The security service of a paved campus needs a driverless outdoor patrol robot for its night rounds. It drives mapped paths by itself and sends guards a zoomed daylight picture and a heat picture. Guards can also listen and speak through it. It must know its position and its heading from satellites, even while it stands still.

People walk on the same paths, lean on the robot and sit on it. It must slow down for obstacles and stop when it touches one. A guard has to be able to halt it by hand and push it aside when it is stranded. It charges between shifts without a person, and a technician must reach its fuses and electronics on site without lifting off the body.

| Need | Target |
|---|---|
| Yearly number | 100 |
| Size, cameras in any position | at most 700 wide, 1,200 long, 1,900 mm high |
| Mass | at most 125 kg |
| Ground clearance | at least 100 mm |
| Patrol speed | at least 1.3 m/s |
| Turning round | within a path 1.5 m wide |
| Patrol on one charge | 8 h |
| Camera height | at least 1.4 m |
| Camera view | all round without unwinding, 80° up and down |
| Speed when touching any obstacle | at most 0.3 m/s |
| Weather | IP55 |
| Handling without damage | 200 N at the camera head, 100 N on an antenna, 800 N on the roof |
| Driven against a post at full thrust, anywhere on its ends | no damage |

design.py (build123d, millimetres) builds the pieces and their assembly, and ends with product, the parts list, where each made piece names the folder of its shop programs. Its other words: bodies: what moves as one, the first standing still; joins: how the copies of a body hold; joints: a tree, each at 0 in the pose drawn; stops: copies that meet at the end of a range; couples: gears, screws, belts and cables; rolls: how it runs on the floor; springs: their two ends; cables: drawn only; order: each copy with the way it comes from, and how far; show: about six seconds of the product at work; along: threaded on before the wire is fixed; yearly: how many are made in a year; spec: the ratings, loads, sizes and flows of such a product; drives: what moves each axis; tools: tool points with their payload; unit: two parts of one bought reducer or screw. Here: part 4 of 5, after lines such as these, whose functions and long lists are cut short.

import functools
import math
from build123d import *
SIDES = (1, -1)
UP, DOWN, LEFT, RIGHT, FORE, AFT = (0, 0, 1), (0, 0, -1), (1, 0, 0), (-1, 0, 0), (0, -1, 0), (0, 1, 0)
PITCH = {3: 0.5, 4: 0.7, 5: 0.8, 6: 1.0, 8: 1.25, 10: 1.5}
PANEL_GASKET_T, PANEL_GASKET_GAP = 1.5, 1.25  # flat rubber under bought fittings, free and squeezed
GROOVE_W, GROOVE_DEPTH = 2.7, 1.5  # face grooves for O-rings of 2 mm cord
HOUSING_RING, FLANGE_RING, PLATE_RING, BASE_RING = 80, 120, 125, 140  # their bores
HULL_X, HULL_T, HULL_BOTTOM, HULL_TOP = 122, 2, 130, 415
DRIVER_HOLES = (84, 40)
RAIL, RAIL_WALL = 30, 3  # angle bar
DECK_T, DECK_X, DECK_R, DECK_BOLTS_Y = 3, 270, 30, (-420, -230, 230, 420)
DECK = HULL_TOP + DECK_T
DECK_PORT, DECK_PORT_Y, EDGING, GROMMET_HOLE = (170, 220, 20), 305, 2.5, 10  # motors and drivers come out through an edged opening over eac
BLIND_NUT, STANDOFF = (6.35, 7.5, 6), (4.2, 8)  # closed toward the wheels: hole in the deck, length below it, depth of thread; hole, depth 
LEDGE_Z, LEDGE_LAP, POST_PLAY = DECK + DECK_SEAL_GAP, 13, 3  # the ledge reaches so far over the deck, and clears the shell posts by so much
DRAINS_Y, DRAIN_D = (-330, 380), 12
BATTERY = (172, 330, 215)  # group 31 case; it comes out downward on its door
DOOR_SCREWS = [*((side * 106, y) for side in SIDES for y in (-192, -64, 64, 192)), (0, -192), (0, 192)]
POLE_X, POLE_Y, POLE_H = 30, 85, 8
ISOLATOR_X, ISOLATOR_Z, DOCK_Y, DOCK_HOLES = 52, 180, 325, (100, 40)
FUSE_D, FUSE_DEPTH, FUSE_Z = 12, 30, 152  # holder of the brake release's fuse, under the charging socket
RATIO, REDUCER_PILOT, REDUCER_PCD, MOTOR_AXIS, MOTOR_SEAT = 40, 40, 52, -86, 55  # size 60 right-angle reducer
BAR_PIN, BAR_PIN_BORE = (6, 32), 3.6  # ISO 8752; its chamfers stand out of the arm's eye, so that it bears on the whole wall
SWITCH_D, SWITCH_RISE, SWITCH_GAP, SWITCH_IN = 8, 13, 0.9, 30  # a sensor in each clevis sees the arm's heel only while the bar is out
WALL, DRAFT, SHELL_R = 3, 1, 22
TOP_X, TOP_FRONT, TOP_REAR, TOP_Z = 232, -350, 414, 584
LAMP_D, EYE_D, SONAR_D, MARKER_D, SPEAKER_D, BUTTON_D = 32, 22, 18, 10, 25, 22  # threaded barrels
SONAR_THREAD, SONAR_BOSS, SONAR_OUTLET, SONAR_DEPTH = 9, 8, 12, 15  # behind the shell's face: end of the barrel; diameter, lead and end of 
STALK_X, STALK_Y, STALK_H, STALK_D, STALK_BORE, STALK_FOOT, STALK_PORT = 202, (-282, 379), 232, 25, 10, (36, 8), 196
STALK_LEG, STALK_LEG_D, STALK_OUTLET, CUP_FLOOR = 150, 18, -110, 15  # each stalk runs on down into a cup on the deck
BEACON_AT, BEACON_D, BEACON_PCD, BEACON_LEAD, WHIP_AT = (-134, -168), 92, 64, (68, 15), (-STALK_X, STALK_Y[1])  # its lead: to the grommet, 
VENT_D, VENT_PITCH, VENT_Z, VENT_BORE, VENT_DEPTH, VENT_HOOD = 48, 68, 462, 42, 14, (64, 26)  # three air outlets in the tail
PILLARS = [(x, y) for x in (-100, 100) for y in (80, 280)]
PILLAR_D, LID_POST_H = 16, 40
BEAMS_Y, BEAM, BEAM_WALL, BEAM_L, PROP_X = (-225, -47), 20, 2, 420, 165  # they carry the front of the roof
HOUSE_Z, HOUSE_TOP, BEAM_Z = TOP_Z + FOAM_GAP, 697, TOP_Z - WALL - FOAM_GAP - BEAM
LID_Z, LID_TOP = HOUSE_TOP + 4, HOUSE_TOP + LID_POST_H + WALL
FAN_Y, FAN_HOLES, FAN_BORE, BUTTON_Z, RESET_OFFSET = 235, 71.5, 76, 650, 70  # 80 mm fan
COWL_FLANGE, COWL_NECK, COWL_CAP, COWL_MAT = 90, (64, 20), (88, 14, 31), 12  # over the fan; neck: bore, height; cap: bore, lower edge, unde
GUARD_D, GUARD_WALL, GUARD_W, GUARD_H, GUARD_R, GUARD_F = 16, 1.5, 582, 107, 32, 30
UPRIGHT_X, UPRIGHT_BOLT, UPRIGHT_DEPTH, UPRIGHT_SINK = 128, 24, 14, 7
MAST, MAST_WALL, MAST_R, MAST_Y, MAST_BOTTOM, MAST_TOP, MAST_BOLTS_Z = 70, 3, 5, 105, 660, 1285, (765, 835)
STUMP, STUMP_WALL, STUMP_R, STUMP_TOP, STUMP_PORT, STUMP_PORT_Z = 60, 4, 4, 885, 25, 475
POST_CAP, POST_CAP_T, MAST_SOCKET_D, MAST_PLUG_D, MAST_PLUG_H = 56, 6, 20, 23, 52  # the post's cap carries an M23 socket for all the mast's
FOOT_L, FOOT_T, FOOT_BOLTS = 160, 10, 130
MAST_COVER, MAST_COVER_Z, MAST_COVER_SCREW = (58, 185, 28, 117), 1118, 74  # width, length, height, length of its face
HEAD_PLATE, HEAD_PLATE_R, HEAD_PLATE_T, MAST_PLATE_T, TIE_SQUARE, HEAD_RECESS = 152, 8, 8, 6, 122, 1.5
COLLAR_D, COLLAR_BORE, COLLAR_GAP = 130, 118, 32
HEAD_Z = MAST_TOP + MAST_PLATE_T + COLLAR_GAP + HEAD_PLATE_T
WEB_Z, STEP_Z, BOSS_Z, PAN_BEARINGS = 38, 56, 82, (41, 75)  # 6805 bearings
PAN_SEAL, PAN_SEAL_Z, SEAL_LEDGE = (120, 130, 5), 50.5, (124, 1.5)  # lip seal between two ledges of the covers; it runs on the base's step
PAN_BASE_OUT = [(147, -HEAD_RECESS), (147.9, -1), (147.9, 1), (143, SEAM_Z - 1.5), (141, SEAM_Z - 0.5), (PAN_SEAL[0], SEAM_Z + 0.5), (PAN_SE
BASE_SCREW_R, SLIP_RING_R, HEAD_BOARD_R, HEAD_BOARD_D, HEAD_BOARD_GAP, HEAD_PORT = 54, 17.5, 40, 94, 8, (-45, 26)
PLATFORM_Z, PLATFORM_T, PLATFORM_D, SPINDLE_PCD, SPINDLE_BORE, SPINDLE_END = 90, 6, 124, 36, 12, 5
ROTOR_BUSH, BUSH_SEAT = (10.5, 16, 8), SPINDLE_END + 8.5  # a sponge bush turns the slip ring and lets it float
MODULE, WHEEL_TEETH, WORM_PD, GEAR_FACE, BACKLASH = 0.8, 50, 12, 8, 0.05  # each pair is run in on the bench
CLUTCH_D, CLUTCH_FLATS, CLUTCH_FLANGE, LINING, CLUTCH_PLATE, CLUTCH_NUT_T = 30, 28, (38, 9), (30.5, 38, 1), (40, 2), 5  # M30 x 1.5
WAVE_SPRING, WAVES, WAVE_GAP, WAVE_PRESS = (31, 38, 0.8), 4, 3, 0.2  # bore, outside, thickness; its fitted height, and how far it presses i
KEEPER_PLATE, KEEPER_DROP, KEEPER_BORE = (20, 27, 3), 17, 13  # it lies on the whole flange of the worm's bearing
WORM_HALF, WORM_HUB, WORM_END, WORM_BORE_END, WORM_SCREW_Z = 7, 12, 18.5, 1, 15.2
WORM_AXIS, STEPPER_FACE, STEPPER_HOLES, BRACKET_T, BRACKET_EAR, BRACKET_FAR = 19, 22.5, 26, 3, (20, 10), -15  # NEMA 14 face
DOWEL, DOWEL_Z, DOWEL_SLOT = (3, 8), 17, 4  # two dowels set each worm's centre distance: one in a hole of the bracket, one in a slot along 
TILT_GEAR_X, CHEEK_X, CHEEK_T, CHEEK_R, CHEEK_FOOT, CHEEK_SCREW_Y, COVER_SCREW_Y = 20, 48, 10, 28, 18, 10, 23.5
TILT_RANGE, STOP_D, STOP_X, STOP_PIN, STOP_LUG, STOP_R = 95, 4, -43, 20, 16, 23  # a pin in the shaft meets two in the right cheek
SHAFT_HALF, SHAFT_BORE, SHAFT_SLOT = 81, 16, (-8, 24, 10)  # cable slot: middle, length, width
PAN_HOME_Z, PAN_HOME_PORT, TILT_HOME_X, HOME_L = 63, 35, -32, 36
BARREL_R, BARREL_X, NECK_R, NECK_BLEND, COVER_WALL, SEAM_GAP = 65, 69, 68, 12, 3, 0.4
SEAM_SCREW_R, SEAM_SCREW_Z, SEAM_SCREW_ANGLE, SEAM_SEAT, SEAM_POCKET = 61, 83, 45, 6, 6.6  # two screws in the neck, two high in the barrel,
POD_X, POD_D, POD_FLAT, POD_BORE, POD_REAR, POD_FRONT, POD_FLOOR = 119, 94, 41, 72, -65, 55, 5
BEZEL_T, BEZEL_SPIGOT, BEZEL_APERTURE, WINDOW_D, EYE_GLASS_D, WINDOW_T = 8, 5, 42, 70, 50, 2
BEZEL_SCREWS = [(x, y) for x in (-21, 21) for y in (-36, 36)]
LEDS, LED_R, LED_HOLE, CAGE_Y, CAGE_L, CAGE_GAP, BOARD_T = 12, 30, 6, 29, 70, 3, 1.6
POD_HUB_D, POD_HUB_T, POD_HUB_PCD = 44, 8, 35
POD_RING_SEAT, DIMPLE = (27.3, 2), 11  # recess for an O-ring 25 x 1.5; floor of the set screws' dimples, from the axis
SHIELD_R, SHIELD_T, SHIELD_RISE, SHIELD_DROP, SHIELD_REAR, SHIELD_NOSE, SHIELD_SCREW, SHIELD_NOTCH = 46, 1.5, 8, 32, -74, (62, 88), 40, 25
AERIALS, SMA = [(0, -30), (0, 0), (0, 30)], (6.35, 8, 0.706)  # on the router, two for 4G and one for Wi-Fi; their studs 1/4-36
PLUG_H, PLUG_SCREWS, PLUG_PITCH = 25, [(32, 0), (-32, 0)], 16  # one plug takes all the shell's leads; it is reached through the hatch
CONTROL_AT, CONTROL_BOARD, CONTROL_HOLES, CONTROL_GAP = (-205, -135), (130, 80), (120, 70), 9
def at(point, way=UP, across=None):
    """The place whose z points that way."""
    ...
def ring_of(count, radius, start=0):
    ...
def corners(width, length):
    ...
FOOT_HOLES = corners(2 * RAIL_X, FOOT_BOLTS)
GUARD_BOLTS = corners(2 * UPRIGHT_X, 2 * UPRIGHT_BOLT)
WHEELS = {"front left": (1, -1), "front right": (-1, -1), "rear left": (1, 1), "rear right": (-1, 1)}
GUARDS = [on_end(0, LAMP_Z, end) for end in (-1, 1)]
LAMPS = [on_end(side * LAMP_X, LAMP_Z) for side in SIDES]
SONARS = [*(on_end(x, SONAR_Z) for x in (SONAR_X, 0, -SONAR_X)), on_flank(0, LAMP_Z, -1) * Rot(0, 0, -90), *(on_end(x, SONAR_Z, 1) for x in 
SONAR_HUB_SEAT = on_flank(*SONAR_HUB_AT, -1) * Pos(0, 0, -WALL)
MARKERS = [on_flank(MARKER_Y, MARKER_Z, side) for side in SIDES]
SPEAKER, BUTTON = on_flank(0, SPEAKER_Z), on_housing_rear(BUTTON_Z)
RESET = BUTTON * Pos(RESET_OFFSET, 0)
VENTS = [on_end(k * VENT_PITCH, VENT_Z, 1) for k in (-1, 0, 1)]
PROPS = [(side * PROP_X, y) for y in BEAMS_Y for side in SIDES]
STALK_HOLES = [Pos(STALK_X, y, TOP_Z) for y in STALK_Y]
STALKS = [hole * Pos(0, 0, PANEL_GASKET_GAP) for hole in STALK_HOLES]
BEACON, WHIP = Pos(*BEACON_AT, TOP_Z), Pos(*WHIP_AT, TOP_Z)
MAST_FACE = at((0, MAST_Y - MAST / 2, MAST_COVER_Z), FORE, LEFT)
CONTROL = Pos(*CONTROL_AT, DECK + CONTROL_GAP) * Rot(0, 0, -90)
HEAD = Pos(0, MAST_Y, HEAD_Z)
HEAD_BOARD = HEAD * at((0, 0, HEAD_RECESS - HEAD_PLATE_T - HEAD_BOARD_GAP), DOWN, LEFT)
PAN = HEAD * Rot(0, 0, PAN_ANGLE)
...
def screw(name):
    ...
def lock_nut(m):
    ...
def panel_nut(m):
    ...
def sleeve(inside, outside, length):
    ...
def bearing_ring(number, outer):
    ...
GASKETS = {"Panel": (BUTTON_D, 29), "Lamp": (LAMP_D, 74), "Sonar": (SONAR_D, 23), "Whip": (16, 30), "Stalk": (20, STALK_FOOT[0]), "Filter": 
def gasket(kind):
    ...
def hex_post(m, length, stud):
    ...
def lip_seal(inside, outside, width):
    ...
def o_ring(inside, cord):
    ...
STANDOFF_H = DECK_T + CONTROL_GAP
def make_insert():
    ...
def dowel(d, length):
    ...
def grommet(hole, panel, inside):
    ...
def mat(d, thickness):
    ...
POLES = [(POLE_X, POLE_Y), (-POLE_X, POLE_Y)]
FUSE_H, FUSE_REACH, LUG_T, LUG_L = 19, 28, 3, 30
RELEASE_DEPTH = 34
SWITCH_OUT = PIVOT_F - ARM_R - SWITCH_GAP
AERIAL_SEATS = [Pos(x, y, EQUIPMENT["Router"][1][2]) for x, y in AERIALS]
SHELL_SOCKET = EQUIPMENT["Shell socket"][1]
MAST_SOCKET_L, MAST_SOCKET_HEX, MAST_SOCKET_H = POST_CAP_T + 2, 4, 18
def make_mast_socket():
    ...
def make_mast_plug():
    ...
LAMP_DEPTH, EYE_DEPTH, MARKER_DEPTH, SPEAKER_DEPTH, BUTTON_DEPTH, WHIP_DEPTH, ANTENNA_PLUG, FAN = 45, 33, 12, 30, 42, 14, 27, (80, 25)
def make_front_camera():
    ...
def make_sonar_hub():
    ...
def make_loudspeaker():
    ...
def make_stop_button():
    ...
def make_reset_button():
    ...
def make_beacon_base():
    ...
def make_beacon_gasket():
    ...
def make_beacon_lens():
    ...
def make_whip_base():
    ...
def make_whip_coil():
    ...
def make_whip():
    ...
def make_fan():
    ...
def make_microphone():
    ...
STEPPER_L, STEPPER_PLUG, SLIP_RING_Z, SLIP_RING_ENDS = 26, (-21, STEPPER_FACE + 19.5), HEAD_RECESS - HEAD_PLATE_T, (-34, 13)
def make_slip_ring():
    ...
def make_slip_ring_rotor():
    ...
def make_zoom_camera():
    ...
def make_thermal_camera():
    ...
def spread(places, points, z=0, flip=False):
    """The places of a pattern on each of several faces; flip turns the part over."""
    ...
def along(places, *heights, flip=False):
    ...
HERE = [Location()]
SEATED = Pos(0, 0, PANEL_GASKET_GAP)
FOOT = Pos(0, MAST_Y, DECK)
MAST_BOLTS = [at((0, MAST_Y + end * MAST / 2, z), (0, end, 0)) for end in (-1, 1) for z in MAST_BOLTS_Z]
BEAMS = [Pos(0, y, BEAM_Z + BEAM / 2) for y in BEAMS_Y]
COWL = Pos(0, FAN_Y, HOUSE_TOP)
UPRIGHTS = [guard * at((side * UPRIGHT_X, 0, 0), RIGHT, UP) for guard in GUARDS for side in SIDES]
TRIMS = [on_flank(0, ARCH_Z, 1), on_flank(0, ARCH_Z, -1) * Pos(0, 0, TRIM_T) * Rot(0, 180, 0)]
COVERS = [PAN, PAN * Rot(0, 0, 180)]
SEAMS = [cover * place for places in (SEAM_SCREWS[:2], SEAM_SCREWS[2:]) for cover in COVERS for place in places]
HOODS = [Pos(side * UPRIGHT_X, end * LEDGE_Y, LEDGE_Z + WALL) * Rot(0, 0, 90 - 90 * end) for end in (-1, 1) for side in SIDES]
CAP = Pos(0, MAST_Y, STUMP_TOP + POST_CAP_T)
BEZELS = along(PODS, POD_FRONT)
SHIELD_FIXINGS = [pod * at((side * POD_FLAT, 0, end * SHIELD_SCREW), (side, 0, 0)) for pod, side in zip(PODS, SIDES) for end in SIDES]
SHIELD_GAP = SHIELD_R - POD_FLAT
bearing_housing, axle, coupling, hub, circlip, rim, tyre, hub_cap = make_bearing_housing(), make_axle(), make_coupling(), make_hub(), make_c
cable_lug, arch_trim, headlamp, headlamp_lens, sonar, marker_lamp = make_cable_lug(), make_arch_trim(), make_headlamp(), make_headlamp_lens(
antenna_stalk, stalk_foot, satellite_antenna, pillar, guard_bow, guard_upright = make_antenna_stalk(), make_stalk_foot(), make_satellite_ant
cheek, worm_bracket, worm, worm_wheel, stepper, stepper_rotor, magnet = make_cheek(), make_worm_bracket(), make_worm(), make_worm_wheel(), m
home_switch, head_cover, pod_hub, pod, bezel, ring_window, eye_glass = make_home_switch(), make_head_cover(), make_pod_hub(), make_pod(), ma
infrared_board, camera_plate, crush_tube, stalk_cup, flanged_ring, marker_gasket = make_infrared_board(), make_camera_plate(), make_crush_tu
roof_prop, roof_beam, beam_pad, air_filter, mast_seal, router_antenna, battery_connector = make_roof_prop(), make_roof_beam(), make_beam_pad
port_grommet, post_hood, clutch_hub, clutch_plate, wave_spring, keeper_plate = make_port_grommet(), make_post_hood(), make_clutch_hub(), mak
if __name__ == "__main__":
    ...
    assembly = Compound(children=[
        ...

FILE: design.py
        CONTROL * make_control_board(),  # Control board-1
        *[place * screw("Control screw") for place in spread([CONTROL], corners(*CONTROL_HOLES), BOARD_T)],  # Control screw
        *[place * screw("Deck bolt") for place in spread(HERE, DECK_BOLTS, DECK)],  # Deck bolt
        *[place * lock_nut(6) for place in spread(HERE, DECK_BOLTS, HULL_TOP - RAIL_WALL, flip=True)],  # Deck nut
        FOOT * make_mast_foot(),  # Mast foot-1
        FOOT * Pos(0, 0, FOOT_T) * make_mast_post(),  # Mast post-1
        Location((0, MAST_Y, STUMP_TOP)) * make_post_cap(),  # Post cap-1
        CAP * make_mast_socket(),  # Mast socket-1
        CAP * make_mast_plug(),  # Mast plug-1
        at((0, MAST_Y - STUMP / 2 + STUMP_WALL, STUMP_PORT_Z), FORE) * grommet(STUMP_PORT, STUMP_WALL, STUMP_PORT - 5),  # Post grommet-1
        *[place * screw("Foot bolt") for place in spread([FOOT], FOOT_HOLES, FOOT_T)],  # Foot bolt
        *[place * lock_nut(8) for place in spread([FOOT], FOOT_HOLES, -DECK_T - RAIL_WALL, flip=True)],  # Foot nut
        *[place * pillar for place in spread(HERE, PILLARS, DECK)],  # Pillar
        *[place * screw("Pillar screw") for place in spread(HERE, PILLARS, HULL_TOP, flip=True)],  # Pillar screw
        *[place * roof_prop for place in spread(HERE, PROPS, DECK)],  # Roof prop
        *[place * roof_beam for place in BEAMS],  # Roof beam
        *[place * beam_pad for place in along(BEAMS, BEAM / 2)],  # Beam pad
        *[place * screw("Prop screw") for place in spread(HERE, PROPS, HULL_TOP, flip=True) + spread(HERE, PROPS, BEAM_Z + BEAM_WALL)],  # Prop screw

        Location() * make_body_shell(),  # Body shell-1
        Location((0, 0, LEDGE_Z)) * make_shell_ledge(),  # Shell ledge-1
        *[place * post_hood for place in HOODS],  # Post hood
        *[place * grommet(GROMMET_HOLE, WALL, 3) for place in spread(HERE, LEDGE_PORTS, LEDGE_Z)],  # Ledge grommet
        *[place * arch_trim for place in TRIMS],  # Arch trim
        *[place * headlamp for place in LAMPS],  # Headlamp
        *[place * SEATED * headlamp_lens for place in LAMPS],  # Headlamp lens
        *[place * gasket("Lamp") for place in LAMPS],  # Lamp gasket
        *[place * panel_nut(LAMP_D) for place in along(LAMPS, -WALL, flip=True)],  # Lamp nut
        GUARDS[0] * make_front_camera(),  # Front camera-1
        *[place * sonar for place in SONARS],  # Sonar
        *[place * gasket("Sonar") for place in SONARS],  # Sonar gasket
        *[place * panel_nut(18) for place in along(SONARS, -WALL, flip=True)],  # Sonar nut
        SONAR_HUB_SEAT * make_sonar_hub(),  # Sonar hub-1
        *[place * marker_lamp for place in MARKERS],  # Marker lamp
        *[place * marker_gasket for place in MARKERS],  # Marker gasket
        *[place * panel_nut(10) for place in along(MARKERS, -WALL, flip=True)],  # Marker nut
        SPEAKER * make_loudspeaker(),  # Loudspeaker-1
        SPEAKER * gasket("Loudspeaker"),  # Loudspeaker gasket-1
        along([SPEAKER], -WALL, flip=True)[0] * panel_nut(SPEAKER_D),  # Loudspeaker nut-1
        *[place * air_filter for place in VENTS],  # Air filter
        *[place * mat(VENT_BORE, 10) for place in along(VENTS, 2 - VENT_DEPTH)],  # Filter mat
        *[place * gasket("Filter") for place in VENTS],  # Filter gasket
        *[place * panel_nut(VENT_D) for place in along(VENTS, -WALL, flip=True)],  # Filter nut
        BEACON * make_beacon_gasket(),  # Beacon gasket-1
        BEACON * SEATED * make_beacon_base(),  # Beacon base-1
        BEACON * SEATED * make_beacon_lens(),  # Beacon lens-1
        *[place * screw("Beacon screw") for place in spread([BEACON], ring_of(3, BEACON_PCD / 2), -WALL, flip=True)],  # Beacon screw
        *[place * gasket("Stalk") for place in STALK_HOLES],  # Stalk gasket
        *[place * stalk_foot for place in STALKS],  # Stalk foot
        *[place * antenna_stalk for place in STALKS],  # Antenna stalk
        *[place * panel_nut(20) for place in along(STALK_HOLES, -WALL, flip=True)],  # Stalk nut
        *[place * at((0, 0.7 - STALK_D / 2, STALK_PORT), AFT) * sleeve(2.5, 8.4, 4) for place in STALKS],  # Stalk bush
        *[place * at((0, way * (STALK_LEG_D / 2 - 0.2), STALK_OUTLET), (0, -way, 0)) * sleeve(2.5, 8.4, 4) for place, way in zip(STALKS, SIDES)],  # Outlet bush
        *[place * satellite_antenna for place in along(STALKS, STALK_H)],  # Satellite antenna
        WHIP * make_whip_base(),  # Whip base-1
        WHIP * gasket("Whip"),  # Whip gasket-1
        WHIP * SEATED * make_whip_coil(),  # Whip coil-1
        WHIP * SEATED * make_whip(),  # Whip-1
        WHIP * Pos(0, 0, -WALL - 4) * panel_nut(16),  # Whip nut-1
        *[guard * Pos(0, 0, GUARD_F) * Rot(0, 0, turn) * guard_bow for guard in GUARDS for turn in (0, 180)],  # Guard bow
        *[place * guard_upright for place in UPRIGHTS],  # Guard upright
        *[place * sleeve(6.4, 10, WALL) for place in spread(GUARDS, GUARD_BOLTS, -WALL)],  # Guard sleeve
        *[place * screw("Guard bolt") for place in spread(GUARDS, GUARD_BOLTS, UPRIGHT_FACE - UPRIGHT_SINK)],  # Guard bolt
        Location((0, 0, TOP_Z)) * make_housing_gasket(),  # Housing gasket-1
        Location() * make_upper_housing(),  # Upper housing-1
        BUTTON * make_stop_button(),  # Stop button-1
        RESET * make_reset_button(),  # Reset button-1
        Location((0, FAN_Y, HOUSE_TOP - WALL)) * make_fan(),  # Fan-1
        COWL * make_fan_cowl(),  # Fan cowl-1
        COWL * mat(COWL_NECK[0] + 1, COWL_MAT),  # Cowl mat-1
        *[place * screw("Fan screw") for place in spread(HERE, FAN_SCREWS, HOUSE_TOP + WALL)],  # Fan screw
        *[Pos(0, MAST_Y, z) * mast_seal for z in (HOUSE_TOP, LID_TOP)],  # Mast seal
        *[place * hex_post(6, LID_POST_H, 12) for place in spread(HERE, PILLARS, HOUSE_TOP)],  # Lid post
        Location() * make_lid(),  # Lid-1
        *[place * sleeve(6.4, 18, WASHER_T) for place in spread(HERE, PILLARS, LID_TOP)],  # Shell washer
        *[place * screw("Lid screw") for place in spread(HERE, PILLARS, LID_TOP + WASHER_T)],  # Lid screw

        Location((0, MAST_Y, MAST_BOTTOM)) * make_mast(),  # Mast-1
        Location((0, MAST_Y, MAST_TOP)) * make_mast_plate(),  # Mast plate-1
        MAST_FACE * make_mast_cover(),  # Mast cover-1
        MAST_FACE * make_microphone(),  # Microphone-1
        *[place * screw("Cover screw") for place in spread([MAST_FACE], [(0, MAST_COVER_SCREW), (0, -MAST_COVER_SCREW)], 4)],  # Cover screw
        *[at((0, MAST_Y, z), FORE) * crush_tube for z in MAST_BOLTS_Z],  # Crush tube
        *[place * screw("Mast bolt") for place in MAST_BOLTS],  # Mast bolt
        Location((0, MAST_Y, MAST_TOP + MAST_PLATE_T)) * make_collar(),  # Collar-1
        *[place * o_ring(FLANGE_RING, 2) for place in along([HEAD], -HEAD_PLATE_T - COLLAR_GAP - GROOVE_DEPTH / 2, HEAD_RECESS - HEAD_PLATE_T + GROOVE_DEPTH / 2)],  # Collar O-ring
        *[place * sleeve(6.4, 10, COLLAR_GAP) for place in spread([HEAD], corners(TIE_SQUARE, TIE_SQUARE), -HEAD_PLATE_T - COLLAR_GAP)],  # Tie spacer
        *[place * screw("Tie bolt") for place in spread([HEAD], corners(TIE_SQUARE, TIE_SQUARE), MAST_TOP - HEAD_Z, flip=True)],  # Tie bolt
        *[place * lock_nut(6) for place in spread([HEAD], corners(TIE_SQUARE, TIE_SQUARE))],  # Tie nut

        HEAD * make_head_plate(),  # Head plate-1
        HEAD * Pos(*HEAD_PORT, SLIP_RING_Z) * grommet(GROMMET_HOLE, HEAD_PLATE_T - 2 * HEAD_RECESS, 8),  # Head grommet-1
        HEAD * make_slip_ring(),  # Slip ring-1
        PAN * make_slip_ring_rotor(),  # Slip ring rotor-1
        PAN * Pos(0, 0, BUSH_SEAT - ROTOR_BUSH[2]) * sleeve(*ROTOR_BUSH),  # Rotor bush-1
        *[place * screw("Slip ring screw") for place in spread([HEAD], SLIP_RING_SCREWS, SLIP_RING_Z - 2.5, flip=True)],  # Slip ring screw
        *[place * hex_post(3, HEAD_BOARD_GAP, 5) for place in spread([HEAD_BOARD], HEAD_BOARD_HOLES, -HEAD_BOARD_GAP)],  # Head board post
        HEAD_BOARD * make_head_board(),  # Head board-1
        *[place * screw("Head board screw") for place in spread([HEAD_BOARD], HEAD_BOARD_HOLES, BOARD_T)],  # Head board screw
        HEAD * make_pan_base(),  # Pan base-1
        PAN * Pos(0, 0, PAN_SEAL_Z) * lip_seal(PAN_SEAL[0] - 0.4, *PAN_SEAL[1:]),  # Pan seal-1
        HEAD * Pos(0, 0, -HEAD_RECESS - GROOVE_DEPTH / 2) * o_ring(BASE_RING, 2),  # Base O-ring-1
        HEAD * Pos(-PAN_HOME_PORT, 0, STEP_Z - 6) * sleeve(2, 6.4, 6),  # Base bush-1
        *[place * screw("Base screw") for place in spread([HEAD], BASE_SCREWS, SLIP_RING_Z, flip=True)],  # Base screw
        *[place * bearing_ring(6805, True) for place in along([HEAD], *PAN_BEARINGS) + along(TILT_ENDS, CHEEK_X + CHEEK_T - 7)],  # Head bearing outer ring
        *[place * bearing_ring(6805, False) for place in along([HEAD], *PAN_BEARINGS) + along(TILT_ENDS, CHEEK_X + CHEEK_T - 7)],  # Head bearing inner ring
        *[place * circlip for place in along([PAN], PAN_BEARINGS[0] - 1.2) + along(TILT_ENDS, CHEEK_X + CHEEK_T)],  # Head circlip
        PAN * make_pan_spindle(),  # Pan spindle-1
        PAN * Pos(0, 0, PLATFORM_Z) * make_platform(),  # Platform-1
        *[place * screw("Spindle screw") for place in spread([PAN], SPINDLE_SCREWS, PLATFORM_Z + PLATFORM_T)],  # Spindle screw
        *[place * cheek for place in along(TILT_ENDS, CHEEK_X)],  # Cheek
        *[place * screw("Cheek screw") for place in spread([PAN], CHEEK_SCREWS, PLATFORM_Z, flip=True)],  # Cheek screw
        TILT_ENDS[0] * make_tilt_shaft(),  # Tilt shaft-1
        TILT * Pos(STOP_X, 0, SHAFT_BORE / 2) * dowel(STOP_D, STOP_PIN),  # Stop pin-1
        *[place * dowel(STOP_D, STOP_LUG) for place in spread(TILT_ENDS[1:], STOP_LUGS, CHEEK_X - STOP_LUG / 2)],  # Stop lug
        *[place * magnet for place in along([PAN * at((0, 0, PAN_HOME_Z), RIGHT), TILT * at((TILT_HOME_X, 0, 0), DOWN)], MAGNET_SEAT)],  # Home magnet
        *[place * home_switch for place in (HEAD * at((-13.5, 0, PAN_HOME_Z), RIGHT), PAN * Pos(TILT_HOME_X, 0, PLATFORM_Z + 1))],  # Home switch
        *[place * panel_nut(6) for place in (HEAD * at((-PAN_BASE_OUT[-2][0] / 2, 0, PAN_HOME_Z), RIGHT), PAN * Pos(TILT_HOME_X, 0, PLATFORM_Z + PLATFORM_T))],  # Home switch nut
        *[place * worm_wheel for place in GEARS],  # Worm wheel
        *[place * clutch_hub for place in GEARS],  # Clutch hub
        *[place * sleeve(*LINING) for place in along(GEARS, GEAR_FACE / 2, -CLUTCH_FACE)],  # Friction washer
        *[place * clutch_plate for place in along(GEARS, CLUTCH_PLATE_Z)],  # Clutch plate
        *[place * wave_spring for place in along(GEARS, CLUTCH_PLATE_Z - WAVE_GAP)],  # Wave spring
        *[place * panel_nut(CLUTCH_D) for place in along(GEARS, CLUTCH_END)],  # Clutch nut
        *[gear * place * Pos(0, 0, DIMPLE + 6) * screw("Gear set screw") for gear in GEARS for place in GEAR_SCREWS],  # Gear set screw
        *[place * worm_bracket for place in WORMS],  # Worm bracket
        *[place * at((x, BRACKET_T - WORM_AXIS, z), AFT) * screw("Bracket screw") for place in WORMS for x, z in BRACKET_SCREWS],  # Bracket screw
        *[place * at((x, BRACKET_T - WORM_AXIS, z), FORE) * dowel(*DOWEL) for place in WORMS for x, z in BRACKET_DOWELS],  # Bracket dowel
        *[place * flanged_ring for place in along(WORMS, WORM_BEARING)],  # Worm bearing outer ring
        *[place * bearing_ring(625, False) for place in along(WORMS, WORM_BEARING)],  # Worm bearing inner ring
        *[place * keeper_plate for place in along(WORMS, WORM_BEARING - KEEPER_PLATE[2])],  # Keeper plate
        *[place * screw("Keeper screw") for place in spread(WORMS, KEEPERS, WORM_BEARING - KEEPER_PLATE[2], flip=True)],  # Keeper screw
        *[place * sleeve(3.2, 7, 0.5) for place in along(WORMS, WORM_BEARING, flip=True)],  # Worm end washer
        *[place * screw("Worm end screw") for place in along(WORMS, WORM_BEARING - 0.5, flip=True)],  # Worm end screw
        *[place * stepper for place in WORMS],  # Stepper
        *[place * stepper_rotor for place in WORMS],  # Stepper rotor
        *[place * screw("Stepper screw") for place in spread(WORMS, corners(STEPPER_HOLES, STEPPER_HOLES), BRACKET_NEAR, flip=True)],  # Stepper screw

        *[place * worm for place in WORM_TURNS],  # Worm
        *[place * at((-6.5, 0, WORM_SCREW_Z), RIGHT) * screw("Worm set screw") for place in WORM_TURNS],  # Worm set screw
        *[place * head_cover for place in COVERS],  # Head cover
        *[place * lip_seal(24.8, 32, 4) for place in along(TILT_ENDS, BARREL_X - 4)],  # Tilt seal
        *[place * screw("Head cover screw") for place in spread(TILT_ENDS, [(COVER_SCREW_Y, 0), (-COVER_SCREW_Y, 0)], COVER_SEAT)],  # Head cover screw
        *[place * screw("Seam screw") for place in along(SEAMS[:4], SEAM_SEAT)],  # Seam screw
        *[place * make_insert() for place in along(SEAMS[4:], 0, flip=True)],  # Seam insert

        *[place * Rot(0, 0, turn) * pod for place, turn in zip(PODS, (0, 180))],  # Pod
        *[place * mat(30, 5) for place in along(PODS, POD_REAR + POD_FLOOR)],  # Desiccant
        *[place * pod_hub for place in POD_HUBS],  # Pod hub
        *[place * o_ring(25, 1.5) for place in along(POD_HUBS, POD_HUB_T + POD_RING_SEAT[1] / 2)],  # Pod O-ring
        *[place * screw("Pod hub screw") for place in spread(POD_HUBS, POD_HUB_SCREWS, 3.5, flip=True)],  # Pod hub screw
        *[place * grub * Pos(0, 0, DIMPLE + 10) * screw("Pod set screw") for place in POD_HUBS for grub in POD_HUB_GRUBS],  # Pod set screw
        *[place * bezel for place in BEZELS],  # Bezel
        *[place * o_ring(69, 1.5) for place in along(BEZELS, sum(BEZEL_GROOVE[1:]) / 2)],  # Bezel O-ring
        *[place * screw("Bezel screw") for place in spread(BEZELS, BEZEL_SCREWS, BEZEL_T - 3.5)],  # Bezel screw
        *[place * ring_window for place in along(BEZELS, BEZEL_T - WINDOW_T)],  # Ring window
        BEZELS[0] * Pos(0, 0, BEZEL_T - WINDOW_T) * eye_glass,  # Camera glass-1
        BEZELS[1] * Pos(0, 0, BEZEL_T - WINDOW_T) * eye_glass,  # Germanium window-1
        *[place * sleeve(3.2, 6, CAGE_GAP) for place in spread(PODS, CAGE_POSTS, RING_Z + BOARD_T)],  # Board spacer
        *[place * infrared_board for place in along(PODS, RING_Z)],  # Infrared board
        *[place * hex_post(3, CAGE_L, 8) for place in spread(PODS, CAGE_POSTS, RING_Z, flip=True)],  # Cage post
        *[place * camera_plate for place in along(PODS, CAGE_Z)],  # Camera plate
        PODS[0] * make_zoom_camera(),  # Zoom camera-1
        PODS[1] * make_thermal_camera(),  # Thermal camera-1
        *[place * screw("Camera screw") for place in spread(PODS, CAMERA_SCREWS, CAGE_Z - DECK_T, flip=True)],  # Camera screw
        *[place * screw("Cage screw") for place in spread(PODS, CAGE_POSTS, CAGE_Z - DECK_T, flip=True)],  # Cage screw
        PODS[0] * make_left_shield(),  # Left shield-1
        PODS[1] * make_right_shield(),  # Right shield-1
        *[place * sleeve(3.2, 7, SHIELD_GAP) for place in SHIELD_FIXINGS],  # Shield spacer
        *[place * screw("Shield screw") for place in along(SHIELD_FIXINGS, SHIELD_GAP + SHIELD_T)],  # Shield screw
    ])


def point(place, x=0, y=0, z=0):
    return [round(v, 2) for v in (place * Pos(x, y, z)).position]


def way_of(place, x=0, y=0, z=1):
    return [round(v, 4) for v in (place * Pos(x, y, z)).position - place.position]


def names(piece, count, group=0):
    """The copies of a piece that belong to one of several like groups."""
    return [f"{piece}-{group * count + k + 1}" for k in range(count)]


def put(copies, way=UP, travel=40):
    return {"put": [copies] if isinstance(copies, str) else copies, "from": list(way), "travel": travel}


def first(copy):
    return {"put": [copy]}


def group(name, steps, way, travel):
    return [{"group": name, "steps": steps}, put("@" + name, way, travel)]


def back(way):
    return [-v for v in way]


def made(name, material, finish, **more):
    return {name: {"folder": name.lower().replace(" ", "_"), "material": material, "finish": finish, **more}}


def bought(name, what, finish, material, grams, threads=(), **more):
    return {name: {"bought": what, "finish": finish, "material": material, "grams": grams, **({"threads": list(threads)} if threads else {}), **more}}


def thread(d, z0, z1, male=False, pitch=None, place=Location()):
    return {"male": male, "d": d, "pitch": pitch or PITCH[d], "from": point(place, z=z0), "to": point(place, z=z1)}


def tapped(d, points, z0, z1, place=Location()):
    return [thread(d, z0, z1, place=place * Pos(x, y)) for x, y in points]


def barrel(d, depth, top=0):
    return [thread(d, top, -depth, True, PANEL_NUTS[d][2])]


def lock_ring(name, d, material="stainless steel 304", finish="stainless steel"):
    flats, height, pitch = PANEL_NUTS[d]
    grams = round((0.866 * flats**2 - 0.785 * d**2) * height * (0.0079 if "steel" in material else 0.0012), 1)
    return bought(name, f"panel nut M{d} x {pitch} for the {name.lower().removesuffix(' nut')}", finish, material, grams, [thread(d, 0, height, pitch=pitch)])


def on_deck(name, what, finish, grams, threads=()):
    return bought(name, what, finish, "PA6-GF30" if "plastic" in finish else "aluminium 6061-T6", grams, threads)


def flat_gasket(kind):
    inside, outside = GASKETS[kind]
    return bought(f"{kind} gasket", f"flat gasket {inside} x {outside} x {PANEL_GASKET_T}", "black rubber", "rubber EPDM", round((outside**2 - inside**2) * 0.0014, 1))


STEEL, ALUMINIUM, SHEET_ALUMINIUM, STAINLESS = "mild steel S235", "aluminium 6061-T6", "aluminium 5052-H32", "stainless steel 304"
TUBE_STEEL, TEMPERED = "structural steel S355", "alloy steel 42CrMo4"  # the latter is bought quenched and tempered
WHITE, BLACK, HEAD_GREY = "#f2f3f2 paint", "#17181a paint", "#d3dad6 paint"
MOTOR = "brushless servo motor 60 frame 24 V 200 W 0.64 N m 3000 rpm with 1.3 N m spring brake and 2500-line encoder"
REDUCER = "right-angle planetary reducer size 60, 40:1, 40 N m rated"
WHEEL = "8 x 2.50 alloy scooter wheel with 3.50-8 tubeless tyre"
STEPPER = "stepper motor NEMA 14 x 26 for a 12 V chopper drive, 1 A, 4.8 ohm, 4.8 mH, 0.14 N m"
WORM_RACE = "flanged ball bearing F625, 5 x 16 x 5"
SLIP_RING = "capsule slip ring 22 mm, 18 ways 2 A with two Ethernet channels"
ROUTER = "4G, Wi-Fi and 433 MHz router 12 V 5 W, with two LAN ports and three SMA stub antennas"
VENT_UNIT, BATTERY_CONNECTOR = "hooded air vent M48 with clip-off hood and filter mat, IP55", "battery connector, 2 poles 120 A, touch-proof"
HEADLAMP, BEACON_UNIT, WHIP_UNIT, DOCK_UNIT = "LED headlamp 12 V 6 W, M32 barrel", "blue LED beacon 12 V 4 W", "433 MHz whip antenna with bulkhead foot", "charging contact block, 2 poles 30 A, with blocking diode"

PIECES = {
    **made("Belly", STEEL, WHITE), **made("Hull side", STEEL, WHITE), **made("Bulkhead", STEEL, WHITE), **made("Cross member", STEEL, WHITE), **made("Rail", STEEL, WHITE), **made("Shell post", STEEL, WHITE),
    **made("Battery door", SHEET_ALUMINIUM, WHITE), **made("Battery tray", SHEET_ALUMINIUM, WHITE), **made("Door gasket", "rubber EPDM", "black rubber"), **made("Battery pad", "foam", "black foam"), **made("Hull gasket", "foam", "black foam"),
    **made("Deck", SHEET_ALUMINIUM, "aluminium"), **made("Drive plate", ALUMINIUM, BLACK), **made("Bearing housing", ALUMINIUM, BLACK),
    **made("Axle", TEMPERED, "zinc steel"), **made("Coupling", "steel C45", "blackened steel"), **made("Coupling disc", "phosphor bronze", "bronze"), **made("Hub", "steel C45", "zinc steel"),
    **made("Clevis", STEEL, BLACK), **made("Bumper arm", STEEL, BLACK), **made("Bumper bar", TUBE_STEEL, "zinc steel"), **made("Bumper rod", "stainless steel 303", "blackened steel"), **made("Bumper spring", STAINLESS, "stainless steel"),
    **made("Middle roller", "HDPE", "black plastic"), **made("End roller", "HDPE", "black plastic"), **made("Guard bow", TUBE_STEEL, BLACK), **made("Guard upright", STEEL, BLACK),
    **made("Body shell", "ABS", WHITE), **made("Upper housing", "ABS", WHITE), **made("Lid", "ABS", WHITE), **made("Arch trim", "ABS", "black plastic"),
    **made("Housing gasket", "foam", "#e6e7e6 rubber"), **made("Shell ledge", "ABS", "black plastic"), **made("Post hood", "PA12", "white plastic"), **made("Mast seal", "rubber EPDM", "#e6e7e6 rubber"), **made("Pillar", ALUMINIUM, "aluminium"),
    **made("Roof prop", ALUMINIUM, "aluminium"), **made("Roof beam", ALUMINIUM, "aluminium"), **made("Beam pad", "foam", "black foam"), **made("Fan cowl", "PA12", "white plastic"), **made("Terminal cover", "PA12", "white plastic"),
    **made("Antenna stalk", ALUMINIUM, WHITE), **made("Stalk foot", ALUMINIUM, WHITE), **made("Stalk cup", ALUMINIUM, "aluminium"),
    **made("Mast foot", ALUMINIUM, "aluminium"), **made("Mast post", ALUMINIUM, "aluminium"), **made("Post cap", ALUMINIUM, "aluminium"), **made("Crush tube", ALUMINIUM, "aluminium"), **made("Mast", ALUMINIUM, WHITE), **made("Mast plate", ALUMINIUM, WHITE), **made("Mast cover", "PA12", WHITE),
    **made("Collar", ALUMINIUM, BLACK), **made("Head plate", ALUMINIUM, HEAD_GREY), **made("Pan base", ALUMINIUM, HEAD_GREY), **made("Pan spindle", "stainless steel 303", "stainless steel"),
    **made("Platform", ALUMINIUM, "aluminium"), **made("Cheek", ALUMINIUM, "aluminium"), **made("Tilt shaft", STAINLESS, "stainless steel"), **made("Worm bracket", ALUMINIUM, "aluminium"),
    **made("Worm", TEMPERED, "steel"), **made("Worm wheel", "phosphor bronze", "bronze"), **made("Head cover", "PA12", HEAD_GREY),
    **made("Clutch hub", "stainless steel 303", "stainless steel"), **made("Clutch plate", STAINLESS, "stainless steel"), **made("Keeper plate", SHEET_ALUMINIUM, "aluminium"),
    **made("Pod", ALUMINIUM, HEAD_GREY), **made("Pod hub", ALUMINIUM, HEAD_GREY), **made("Bezel", ALUMINIUM, HEAD_GREY), **made("Ring window", "acrylic", "clear"), **made("Camera plate", SHEET_ALUMINIUM, "aluminium"),
    **made("Left shield", SHEET_ALUMINIUM, HEAD_GREY), **made("Right shield", SHEET_ALUMINIUM, HEAD_GREY),
    **made("Control board", "FR4", "green plastic"), **made("Head board", "FR4", "green plastic"), **made("Infrared board", "FR4", "black plastic"),

    **{name: {"bought": size, "finish": "stainless steel"} for name, size in SCREWS.items()},
    **{name: {"bought": size} for name, size in {
        "Plate nut": "CLINCH M6", "Door nut": "CLINCH M6", "Seam insert": "INSERT M3x4", "Home magnet": "MAGNET 4x2",
        "Bracket dowel": f"ISO2338 {DOWEL[0]}x{DOWEL[1]}", "Stop pin": f"ISO2338 {STOP_D}x{STOP_PIN}", "Stop lug": f"ISO2338 {STOP_D}x{STOP_LUG}",
        "Housing O-ring": f"ORING {HOUSING_RING}x2", "Plate O-ring": f"ORING {PLATE_RING}x2", "Collar O-ring": f"ORING {FLANGE_RING}x2", "Base O-ring": f"ORING {BASE_RING}x2", "Pod O-ring": "ORING 25x1.5", "Bezel O-ring": "ORING 69x1.5",
        "Axle bearing outer ring": "BEARING 6205", "Axle bearing inner ring": "BEARING 6205", "Head bearing outer ring": "BEARING 6805", "Head bearing inner ring": "BEARING 6805"}.items()},
    **bought("Worm bearing outer ring", WORM_RACE, "steel", "bearing steel 100Cr6", 4), **bought("Worm bearing inner ring", WORM_RACE, "steel", "bearing steel 100Cr6", 1.5),
    **{name: words for kind in GASKETS for name, words in flat_gasket(kind).items()},
    **bought("Dock gasket", "flat gasket 120 x 60 x 1.5 for the contact block", "black rubber", "rubber EPDM", 12), **bought("Marker gasket", "flat gasket 52 x 26 x 1.5 for the marker lamp", "black rubber", "rubber EPDM", 2),
    **bought("Beacon gasket", "flat gasket 92 x 1.5 for the beacon", "black rubber", "rubber EPDM", 11),
    **{name: {"bought": size, "finish": "stainless steel"} for name, size in {
        "Housing washer": "ISO7089 M6", "Home switch nut": "ISO4035 M6", "Axle nut": "ISO7040 M16", "Peg nut": "ISO10511 M4", "Deck nut": "ISO7040 M6", "Foot nut": "ISO7040 M8",
        "Tie nut": "ISO7040 M6", "Worm end washer": "ISO7089 M3", "Rod clip": "DIN6799 9"}.items()},
    **bought("Axle circlip", "circlip DIN 471 25 x 1.2", "blackened steel", "spring steel", 2, flexible=True),
    **bought("Head circlip", "circlip DIN 471 25 x 1.2 stainless", "stainless steel", "stainless spring steel 301", 2, flexible=True),
    **bought("Bar pin", f"spring pin ISO 8752 {BAR_PIN[0]} x {BAR_PIN[1]} stainless", "stainless steel", "stainless spring steel 301", 4.3), **bought("Pivot bush", "flanged polymer plain bearing 12 x 14 x 8", "#3a3d42 plastic", "acetal (POM)", 0.6),
    **bought("Hub key", "parallel key DIN 6885 A 8 x 7 x 22", "steel", "steel C45", 9),
    **bought("Axle seal", "shaft seal 32 x 52 x 7", "black rubber", "rubber NBR", 14), **bought("Tilt seal", "shaft seal 25 x 32 x 4", "black rubber", "rubber NBR", 3), **bought("Pan seal", "low-friction shaft seal 120 x 130 x 5, without spring", "black rubber", "rubber NBR", 6),
    **bought("Bar plug", "ribbed tube plug 18 with a head of 30", "black plastic", "TPE", 4), **bought("Port grommet", "rubber edging for 3 mm sheet, 750 long", "black rubber", "rubber EPDM", 28),
    **bought("Deck seal", "self-adhesive hollow D seal 12 x 9, EPDM sponge, its ends bonded", "black foam", "foam", 95), **bought("Ledge grommet", "slit sealing grommet 10 x 3, bore 3", "black rubber", "rubber EPDM", 1),
    **bought("Equipment nut", "closed-end self-clinching nut M4", "stainless steel", STAINLESS, 1.4, [thread(4, -0.9, BLIND_NUT[2])]),
    **bought("Control standoff", "closed-end self-clinching standoff M3 x 12", "stainless steel", STAINLESS, 0.9, [thread(3, STANDOFF_H, STANDOFF_H - STANDOFF[1])]),
    **bought("Friction washer", "clutch lining 30.5 x 38 x 1, friction 0.35", "#4a4036 plastic", "phenolic laminate", 0.7),
    **bought("Wave spring", "nested wave spring 31 x 38, free height 5.5, 330 N at 3", "stainless steel", "stainless spring steel 301", 3, flexible=True),
    **bought("Outlet bush", "rubber cable bush 8 x 4, bore 2.5", "#e6e7e6 rubber", "rubber EPDM", 0.3), **bought("Post grommet", "open grommet 25", "black rubber", "rubber EPDM", 3), **bought("Base bush", "rubber cable bush 6 x 6, bore 2", "black rubber", "rubber EPDM", 0.2), **bought("Guard sleeve", "spacer 10 x 6.4 x 3", "stainless steel", STAINLESS, 1),
    **bought("Cable grommet", "sealing grommet 10 x 3, bore 4", "black rubber", "rubber EPDM", 1), **bought("Head grommet", "open grommet 10 x 5, bore 8", "black rubber", "rubber EPDM", 1), **bought("Stalk bush", "rubber cable bush 8 x 4, bore 2.5", "#e6e7e6 rubber", "rubber EPDM", 0.3),
    **bought("Axle washer", "thick washer DIN 7349 17 x 40 x 6", "zinc steel", "steel C45", 48), **bought("Shell washer", "large washer DIN 9021 6.4 x 18 x 1.6", "stainless steel", STAINLESS, 3),
    **bought("Air filter", VENT_UNIT, "#f2f3f2 plastic", "PA6", 45, barrel(VENT_D, VENT_DEPTH)), **bought("Filter mat", VENT_UNIT, "black foam", "foam", 0.5), **bought("Cowl mat", "open-cell filter foam 65 x 12", "black foam", "foam", 1),
    **bought("Drain plug", "breather drain M12 with sintered filter, IP66", "black plastic", "PA6", 3, barrel(DRAIN_D, 8)), **bought("Desiccant", "self-adhesive fibre desiccant 30 x 5", "white plastic", "card", 3),
    **bought("Rotor bush", "sponge rubber bush 16 x 10.5 x 8", "black foam", "foam", 0.2), **bought("Battery strap", "webbing strap 25 mm with cam buckle", "black fabric", "fabric", 40),
    **bought("Tie spacer", "spacer 10 x 6.4 x 32", "stainless steel", STAINLESS, 12), **bought("Shield spacer", "spacer 7 x 3.2 x 5", "aluminium", ALUMINIUM, 0.4), **bought("Board spacer", "spacer 6 x 3.2 x 3", "brass", "brass C360", 0.5),
    **bought("Lid post", "hexagon spacer M6 x 40, male-female", "stainless steel", STAINLESS, 26, [thread(6, 0, -12, True), thread(6, LID_POST_H, LID_POST_H - 18)]),
    **bought("Head board post", "hexagon spacer M3 x 8, male-female", "brass", "brass C360", 2, [thread(3, 0, -5, True), thread(3, HEAD_BOARD_GAP, 2)]),
    **bought("Cage post", "hexagon spacer M3 x 70, male-female", "brass", "brass C360", 15, [thread(3, 0, -8, True), thread(3, CAGE_L, CAGE_L - 9)]),
    **lock_ring("Switch nut", SWITCH_D), **lock_ring("Drain nut", DRAIN_D, "PA6", "black plastic"), **lock_ring("Panel nut", 22), **lock_ring("Stalk nut", 20), **lock_ring("Whip nut", 16), **lock_ring("Marker nut", 10),
    **lock_ring("Clutch nut", CLUTCH_D), **lock_ring("Fuse nut", FUSE_D, "PA6", "black plastic"),
    **lock_ring("Filter nut", VENT_D, "PA6", "black plastic"), **lock_ring("Lamp nut", LAMP_D, "PA6", "black plastic"), **lock_ring("Sonar nut", 18, "PA6", "black plastic"), **lock_ring("Loudspeaker nut", SPEAKER_D, "PA6", "black plastic"),

    **bought("Rim", WHEEL, "aluminium", "aluminium A356", 1700), **bought("Tyre", WHEEL, "black rubber", "rubber NR", 2000), **bought("Hub cap", "push-on hub cap 52", "aluminium", "ABS", 16),
    **bought("Reducer", REDUCER, "aluminium", ALUMINIUM, 1150, tapped(5, REDUCER_SCREWS, 0, -11) + tapped(4, MOTOR_SCREWS, 0, -11, at((0, MOTOR_SEAT, MOTOR_AXIS), AFT, LEFT))),
    **bought("Reducer output", REDUCER, "steel", "alloy steel 42CrMo4", 480), **bought("Reducer input", REDUCER, "steel", "alloy steel 42CrMo4", 170),
    **bought("Motor stator", MOTOR, "#2a2c30 paint", ALUMINIUM, 720), **bought("Motor rotor", MOTOR, "steel", "steel C45", 380), **bought("Motor brake", MOTOR, "blackened steel", STEEL, 400), **bought("Motor encoder", MOTOR, "#a82320 plastic", "ABS", 60),
    **bought("Motor driver", "dual brushless servo driver 24 V, 2 x 15 A, 30 A peak, CAN, safe direction inputs, encoder outputs, two brake outputs with release input", "#30455e paint", ALUMINIUM, 450, tapped(4, corners(*DRIVER_HOLES), 0, 8)),
    **bought("Battery", "lithium iron phosphate battery 25.6 V 60 Ah with 100 A protection board and thermistor", "#27405f plastic", "ABS", 14000, tapped(8, POLES, BATTERY[2] + POLE_H, BATTERY[2] + POLE_H - 16)),
    **bought("Main fuse", "battery terminal fuse block with MRBF fuse 80 A 58 V", "#a82320 plastic", "copper", 70, tapped(8, [(0, -FUSE_REACH)], FUSE_H, FUSE_H - 15)), **bought("Cable lug", "tube cable lug 16 mm2 M8", "copper", "copper", 14),
    **bought("Battery socket", BATTERY_CONNECTOR, "#a82320 plastic", "PC", 45), **bought("Battery plug", BATTERY_CONNECTOR, "#a82320 plastic", "PC", 45),
    **bought("Isolator", "battery isolator switch 24 V 100 A", "#a82320 plastic", "PA6-GF30", 110, barrel(BUTTON_D, HULL_T, 12)),
    **bought("Brake release", "key switch 22 mm, one make and one break contact 24 V 3 A, IP67", "chrome", "brass C360", 50, barrel(BUTTON_D, RELEASE_DEPTH)),
    **bought("Charging socket", "charging socket 2 poles 30 V 30 A with cap", "black plastic", "PA6", 35, barrel(BUTTON_D, 28)),
    **bought("Release fuse", "panel fuse holder M12, IP67, with fuse 5 x 20, 2 A", "black plastic", "PA6", 10, barrel(FUSE_D, FUSE_DEPTH)),
    **bought("Mast socket", "M23 hybrid socket, 19 poles 5 A with Ethernet and USB, M20 foot", "chrome", "brass C360", 45, [*barrel(MAST_SOCKET_D, MAST_SOCKET_L), thread(MAST_PLUG_D, MAST_SOCKET_H, MAST_SOCKET_HEX, True, 1)]),
    **bought("Mast plug", "M23 hybrid plug, 19 poles 5 A with Ethernet and USB", "chrome", "brass C360", 70, [thread(MAST_PLUG_D, 8, MAST_SOCKET_H, pitch=1)]),
    **bought("Dock block", DOCK_UNIT, "black plastic", "PA6-GF30", 100, tapped(4, corners(*DOCK_HOLES), 0, -10)), **bought("Dock contacts", DOCK_UNIT, "copper", "copper", 100),
    **bought("Bumper switch", "flush inductive proximity sensor M8, 24 V, 1.5 mm, normally open", "chrome", STAINLESS, 12, barrel(SWITCH_D, SWITCH_IN, SWITCH_OUT)),
    **on_deck("Computer", "fanless computer 12 V 35 W with 10 W audio amplifier", "#3a3d42 paint", 1500), **on_deck("Inertial unit", "inertial measuring unit 12 V 0.5 W, RS-232", "#d06a1c paint", 70),
    **on_deck("Satellite receiver", "two-antenna RTK satellite receiver, USB 5 V 2 W", "#8b9096 paint", 220), **on_deck("Router", ROUTER, "#30455e paint", 250, [thread(SMA[0], 0, SMA[1], True, SMA[2], seat) for seat in AERIAL_SEATS]),
    **bought("Router antenna", ROUTER, "black plastic", "PA6", 12, [thread(SMA[0], 0, SMA[1] + 1, pitch=SMA[2])]),
    **on_deck("Shell socket", "modular socket, 24 poles 5 A, USB and three coaxial contacts", "#8b9096 plastic", 110, tapped(4, PLUG_SCREWS, SHELL_SOCKET[2], SHELL_SOCKET[2] - 12)), **bought("Shell plug", "modular plug, 24 poles 5 A, USB and three coaxial contacts", "#8b9096 plastic", "PA6-GF30", 90),
    **on_deck("Fuse block", "fuse block 32 V 100 A with minus bus and fuses of 60, 25, 10 and 2 A", "black plastic", 320), **on_deck("Converter", "DC-DC converter 24 V to 12 V 120 W", "aluminium", 300),
    **on_deck("Safety relay", "configurable two-channel safety relay with speed monitor for four encoders, 24 V 4 W, 12 inputs, 6 outputs 4 A", "#e0b818 plastic", 260), **on_deck("Contactor", "two-pole contactor 24 V 80 A, coil 4 W", "#3a3d42 plastic", 330),
    **bought("Headlamp", HEADLAMP, "#a9adb2 paint", "aluminium A380", 160, barrel(LAMP_D, LAMP_DEPTH)), **bought("Headlamp lens", HEADLAMP, "#22262c plastic", "PC", 16),
    **bought("Front camera", "flush wide-angle camera, USB 5 V 1 W", "black plastic", "ABS", 30, barrel(EYE_D, EYE_DEPTH)),
    **bought("Sonar", "ultrasonic probe M18, range 2.5 m, with angled lead and 8 mm plug", "#b4b7ba plastic", "ABS", 12, barrel(SONAR_D, SONAR_THREAD)),
    **bought("Sonar hub", "two-channel evaluation unit for seven ultrasonic probes, 12 V 3 W, RS-485, safe outputs for a front and a rear field", "#e0b818 plastic", "PA6-GF30", 120),
    **bought("Marker lamp", "red LED side marker lamp 12 V 0.5 W", "#a3161e plastic", "PC", 15, barrel(MARKER_D, MARKER_DEPTH)),
    **bought("Loudspeaker", "weatherproof loudspeaker 4 ohm 10 W with grille", "#2b2b2b plastic", "ABS", 150, barrel(SPEAKER_D, SPEAKER_DEPTH)),
    **bought("Stop button", "emergency stop switch 22 mm, two break contacts 24 V 3 A, twist to release", "#c0281e plastic", "PA6", 50, barrel(BUTTON_D, BUTTON_DEPTH)),
    **bought("Reset button", "push button 22 mm, one make contact 24 V 3 A", "#2f62b5 plastic", "PA6", 30, barrel(BUTTON_D, BUTTON_DEPTH)),
    **bought("Beacon base", BEACON_UNIT, "black plastic", "ABS", 140, tapped(4, ring_of(3, BEACON_PCD / 2), 0, 9)), **bought("Beacon lens", BEACON_UNIT, "#2c4fe0 plastic", "PC", 80),
    **bought("Satellite antenna", "GNSS survey antenna, 5/8-11 thread, TNC", "#f2f3f2 plastic", "ASA", 380, [thread(STALK_TOP[2][0], 0, 18, pitch=2.309)]),
    **bought("Whip base", WHIP_UNIT, "black plastic", "PA6", 70, barrel(16, WHIP_DEPTH)), **bought("Whip coil", WHIP_UNIT, "chrome", "brass C360", 50), **bought("Whip", WHIP_UNIT, "blackened steel", "spring steel", 35),
    **bought("Fan", "axial fan 80 x 25, 12 V 2 W", "black plastic", "PBT-GF30", 85, tapped(4, corners(FAN_HOLES, FAN_HOLES), 0, -11)),  # frame and impeller as one piece
    **bought("Microphone", "outdoor microphone module, USB 5 V 0.3 W", "black plastic", "ABS", 15),
    **bought("Stepper", STEPPER, "blackened steel", STEEL, 95, tapped(3, corners(STEPPER_HOLES, STEPPER_HOLES), STEPPER_FACE, STEPPER_FACE + 4.5)), **bought("Stepper rotor", STEPPER, "steel", "steel C45", 28),
    **bought("Slip ring", SLIP_RING, "black plastic", "PC", 22), **bought("Slip ring rotor", SLIP_RING, "brass", "PC", 10),
    **bought("Home switch", "Hall sensor M6 x 36, 5 V, side lead", "chrome", "brass C360", 7, [thread(6, 0, HOME_L, True)]),
    **bought("Zoom camera", "10 x zoom network camera block 12 V 4 W", "black plastic", ALUMINIUM, 210, tapped(3, CAMERA_SCREWS, CAGE_Z, CAGE_Z + 7)),
    **bought("Thermal camera", "thermal network camera core 384 x 288, 12 V 2 W", "black plastic", ALUMINIUM, 190, tapped(3, CAMERA_SCREWS, CAGE_Z, CAGE_Z + 7)),
    **bought("Camera glass", "coated glass window 50 x 2", "#101318 plastic", "glass", 10), **bought("Germanium window", "coated germanium window 50 x 2", "#101318 plastic", "glass", 21),
}

WHEEL_PIECES = {"Reducer output": 1, "Coupling": 1, "Clamp screw": 2, "Coupling disc": 1, "Axle": 1, "Axle circlip": 1, "Axle bearing inner ring": 2, "Hub key": 1, "Hub": 1, "Axle washer": 1, "Axle nut": 1, "Rim": 1, "Tyre": 1, "Wheel bolt": 4, "Hub cap": 1}
POD_PIECES = {"Pod": 2, "Desiccant": 2, "Pod O-ring": 2, "Pod hub": 2, "Pod hub screw": 8, "Pod set screw": 4, "Bezel": 2, "Bezel O-ring": 2, "Bezel screw": 8, "Ring window": 2, "Camera glass": 1, "Germanium window": 1, "Board spacer": 4, "Infrared board": 2,
              "Cage post": 4, "Camera plate": 2, "Zoom camera": 1, "Thermal camera": 1, "Camera screw": 4, "Cage screw": 4, "Left shield": 1, "Right shield": 1, "Shield spacer": 4, "Shield screw": 4}
CLUTCH_PIECES = {"Clutch hub": 1, "Gear set screw": 2, "Worm wheel": 1, "Friction washer": 2, "Clutch plate": 1, "Wave spring": 1, "Clutch nut": 1}
CLUTCHES = [[copy for piece, count in CLUTCH_PIECES.items() for copy in names(piece, count, k)] for k in (0, 1)]
ENDS, HEAD_AXES = ("front", "rear"), ("pan", "tilt")
ROLLERS = {f"{end} roller {n + 1}": (k, copy) for k, end in enumerate(ENDS) for n, copy in enumerate([f"Middle roller-{k + 1}", *names("End roller", 2, k)])}

BODIES = {
    "frame": ["Belly-1"],
    **{f"{name} wheel": [copy for piece, count in WHEEL_PIECES.items() for copy in names(piece, count, k)] for k, name in enumerate(WHEELS)},
    **{f"{name} rotor": [f"Motor rotor-{k + 1}", f"Reducer input-{k + 1}"] for k, name in enumerate(WHEELS)},
    **{f"{name} bumper": [*names("Bumper arm", 2, k), f"Bumper bar-{k + 1}", *names("Bar plug", 2, k), *names("Bar pin", 2, k), *names("Pivot bush", 4, k)] for k, name in enumerate(ENDS)},
    **{name: [copy] for name, (_, copy) in ROLLERS.items()},
    "pan": ["Pan spindle-1", "Slip ring rotor-1", "Rotor bush-1", "Pan seal-1", *names("Stop lug", 2), *names("Bracket dowel", 2, 1), "Platform-1", "Head circlip-1", "Home magnet-1", "Home switch-2", "Home switch nut-2", *CLUTCHES[0], "Worm bracket-2", "Worm bearing outer ring-2", "Stepper-2",
            *names("Head bearing inner ring", 2), *names("Head bearing outer ring", 2, 1), *names("Spindle screw", 4), *names("Cheek", 2), *names("Cheek screw", 4), *names("Bracket screw", 2, 1),
            *names("Stepper screw", 4, 1), "Keeper plate-2", *names("Keeper screw", 2, 1), *names("Head cover", 2), *names("Tilt seal", 2), *names("Head cover screw", 4), *names("Seam screw", 4), *names("Seam insert", 4)],
    "tilt": ["Tilt shaft-1", "Stop pin-1", "Head circlip-2", "Head circlip-3", "Home magnet-2", *CLUTCHES[1], *names("Head bearing inner ring", 2, 1),
             *(copy for piece, count in POD_PIECES.items() for copy in names(piece, count))],
    **{f"{name} worm": [f"{piece}-{k + 1}" for piece in ("Worm", "Stepper rotor", "Worm set screw", "Worm bearing inner ring", "Worm end washer", "Worm end screw")] for k, name in enumerate(HEAD_AXES)},
}

# Screws in tapped holes and the clutch nuts get medium thread lock. Screws and switch barrels that pass a wall of hull, deck, shell, mast or head are bedded in sealant.
# Worms, couplings, lip seals and keys are greased; the clutch linings stay dry. None of these is drawn or listed
JOINS = [
    # MIG seams and stitches on steel, TIG on aluminium
    *([f"Hull side-{n}", "Belly-1", "weld"] for n in (1, 2)), ["Battery tray-1", "Battery door-1", "weld"], *([f"Cross member-{n}", f"Hull side-{m}", "weld"] for n in (1, 2) for m in (1, 2)),
    *([f"Bulkhead-{n}", other, "weld"] for n in (1, 2) for other in ("Belly-1", "Hull side-1", "Hull side-2")),
    *([f"Rail-{n}", f"Hull side-{n}", "weld"] for n in (1, 2)), *([f"Shell post-{n}", f"Rail-{m}", "weld"] for n, m in ((1, 1), (2, 2), (3, 2), (4, 1))),
    *([f"Guard upright-{n}", f"Guard bow-{n}", "weld"] for n in (1, 2, 3, 4)), *([f"Guard bow-{n}", f"Guard bow-{n + 1}", "weld"] for n in (1, 3)),
    ["Mast post-1", "Mast foot-1", "weld"], ["Post cap-1", "Mast post-1", "weld"], *([copy, "Mast post-1", "weld"] for copy in names("Crush tube", 2)), ["Mast plate-1", "Mast-1", "weld"],
    *([f"Plate nut-{n + 1}", f"Hull side-{n // 8 + 1}", "press"] for n in range(16)), *([copy, "Belly-1", "press"] for copy in names("Door nut", len(DOOR_SCREWS))),
    ["Dock contacts-1", "Dock block-1", "press"],  # moulded in by their maker
    *([copy, "Deck-1", "press"] for copy in names("Control standoff", 4) + names("Equipment nut", len(EQUIPMENT_SCREWS))), *([copy, "Deck-1", "snap"] for copy in names("Port grommet", 2)),
    *([copy, "Shell ledge-1", "snap"] for copy in names("Ledge grommet", len(LEDGE_PORTS))), ["Cable grommet-1", "Mast-1", "snap"], ["Cable grommet-2", "Body shell-1", "snap"], ["Cowl mat-1", "Fan cowl-1", "press"], ["Battery strap-1", "Battery tray-1", "tie"],
    ["Post grommet-1", "Mast post-1", "snap"], ["Head grommet-1", "Head plate-1", "snap"], ["Base bush-1", "Pan base-1", "press"], *([f"{bush} bush-{n}", f"Antenna stalk-{n}", "press"] for bush in ("Stalk", "Outlet") for n in (1, 2)),
    *([f"Axle bearing inner ring-{n + 1}", f"Axle-{n // 2 + 1}", "press"] for n in range(8)), *([f"Axle bearing outer ring-{n + 1}", f"Bearing housing-{n // 2 + 1}", "press"] for n in range(8)),
    *([f"{a}-{n}", f"{b}-{n}", how] for n in (1, 2, 3, 4) for a, b, how in (("Axle seal", "Bearing housing", "press"), ("Hub cap", "Rim", "press"), ("Axle circlip", "Axle", "snap"))),
    *([f"Bar plug-{n + 1}", f"Bumper bar-{n // 2 + 1}", "press"] for n in range(4)), *([f"Rod clip-{n + 1}", f"Bumper rod-{n // 2 + 1}", "snap"] for n in range(4)),
    *([f"Bar pin-{n + 1}", other, "press"] for n in range(4) for other in (f"Bumper arm-{n + 1}", f"Bumper bar-{n // 2 + 1}")), *([f"Pivot bush-{n + 1}", f"Bumper arm-{n // 2 + 1}", "press"] for n in range(8)),
    *([f"Coupling-{n}", f"Reducer output-{n}", "clamp"] for n in (1, 2, 3, 4)),
    *([f"Bracket dowel-{n + 1}", seat, "press"] for n, seat in enumerate(("Pan base-1", "Pan base-1", "Platform-1", "Platform-1"))), ["Stop pin-1", "Tilt shaft-1", "press"], *([copy, "Cheek-2", "press"] for copy in names("Stop lug", 2)),
    ["Rotor bush-1", "Pan spindle-1", "press"], ["Slip ring rotor-1", "Rotor bush-1", "press"],
    *([f"Head bearing outer ring-{n + 1}", seat, "press"] for n, seat in enumerate(("Pan base-1", "Pan base-1", "Cheek-1", "Cheek-2"))),
    *([f"Head circlip-{n + 1}", shaft, "snap"] for n, shaft in enumerate(("Pan spindle-1", "Tilt shaft-1", "Tilt shaft-1"))),
    *([f"{a}-{n}", f"{b}-{n}", "press"] for n in (1, 2) for a, b in (("Worm bearing outer ring", "Worm bracket"), ("Worm bearing inner ring", "Worm"), ("Tilt seal", "Head cover"))),
    *([f"Seam insert-{n + 1}", f"Head cover-{n // 2 + 1}", "press"] for n in range(4)),  # knurled, and set hot
    # a bead of gap-filling methacrylate all round the ledge and the hoods
    ["Shell ledge-1", "Body shell-1", "glue"], *([copy, other, "glue"] for copy in names("Post hood", 4) for other in ("Shell ledge-1", "Body shell-1")),
    # tape on trims, pads, gaskets, desiccant, the microphone, the sonar hub and the battery's socket; silicone on windows, under the cowl and between the head covers; epoxy on magnets; retaining compound in the head's bearings
    *([f"Head bearing inner ring-{n + 1}", shaft, "glue"] for n, shaft in enumerate(("Pan spindle-1", "Pan spindle-1", "Tilt shaft-1", "Tilt shaft-1"))),
    ["Head cover-1", "Head cover-2", "glue"], ["Hull gasket-1", "Deck-1", "glue"], ["Door gasket-1", "Battery door-1", "glue"],
    *([f"Arch trim-{n}", "Body shell-1", "glue"] for n in (1, 2)), *([f"Battery pad-{n}", f"Cross member-{n}", "glue"] for n in (1, 2)),
    *([f"Headlamp lens-{n}", f"Headlamp-{n}", "glue"] for n in (1, 2)), ["Deck seal-1", "Deck-1", "glue"], ["Housing gasket-1", "Body shell-1", "glue"], ["Mast seal-1", "Upper housing-1", "glue"], ["Microphone-1", "Mast cover-1", "glue"],
    *([copy, piece, "glue"] for copy in names("Cover screw", 2) for piece in ("Mast cover-1", "Mast-1")),  # set in sealant, since they pierce the mast
    ["Mast seal-2", "Lid-1", "glue"], ["Fan cowl-1", "Upper housing-1", "glue"], ["Battery socket-1", "Terminal cover-1", "glue"], ["Sonar hub-1", "Body shell-1", "glue"],
    *([f"{a}-{n}", f"{b}-{n}", "glue"] for n in (1, 2) for a, b in (("Beam pad", "Roof beam"), ("Desiccant", "Pod"))),
    *([f"Ring window-{n}", f"Bezel-{n}", "glue"] for n in (1, 2)), ["Camera glass-1", "Bezel-1", "glue"], ["Germanium window-1", "Bezel-2", "glue"],
    ["Pan seal-1", "Head cover-1", "glue"], ["Home magnet-1", "Pan spindle-1", "glue"], ["Home magnet-2", "Tilt shaft-1", "glue"],
]
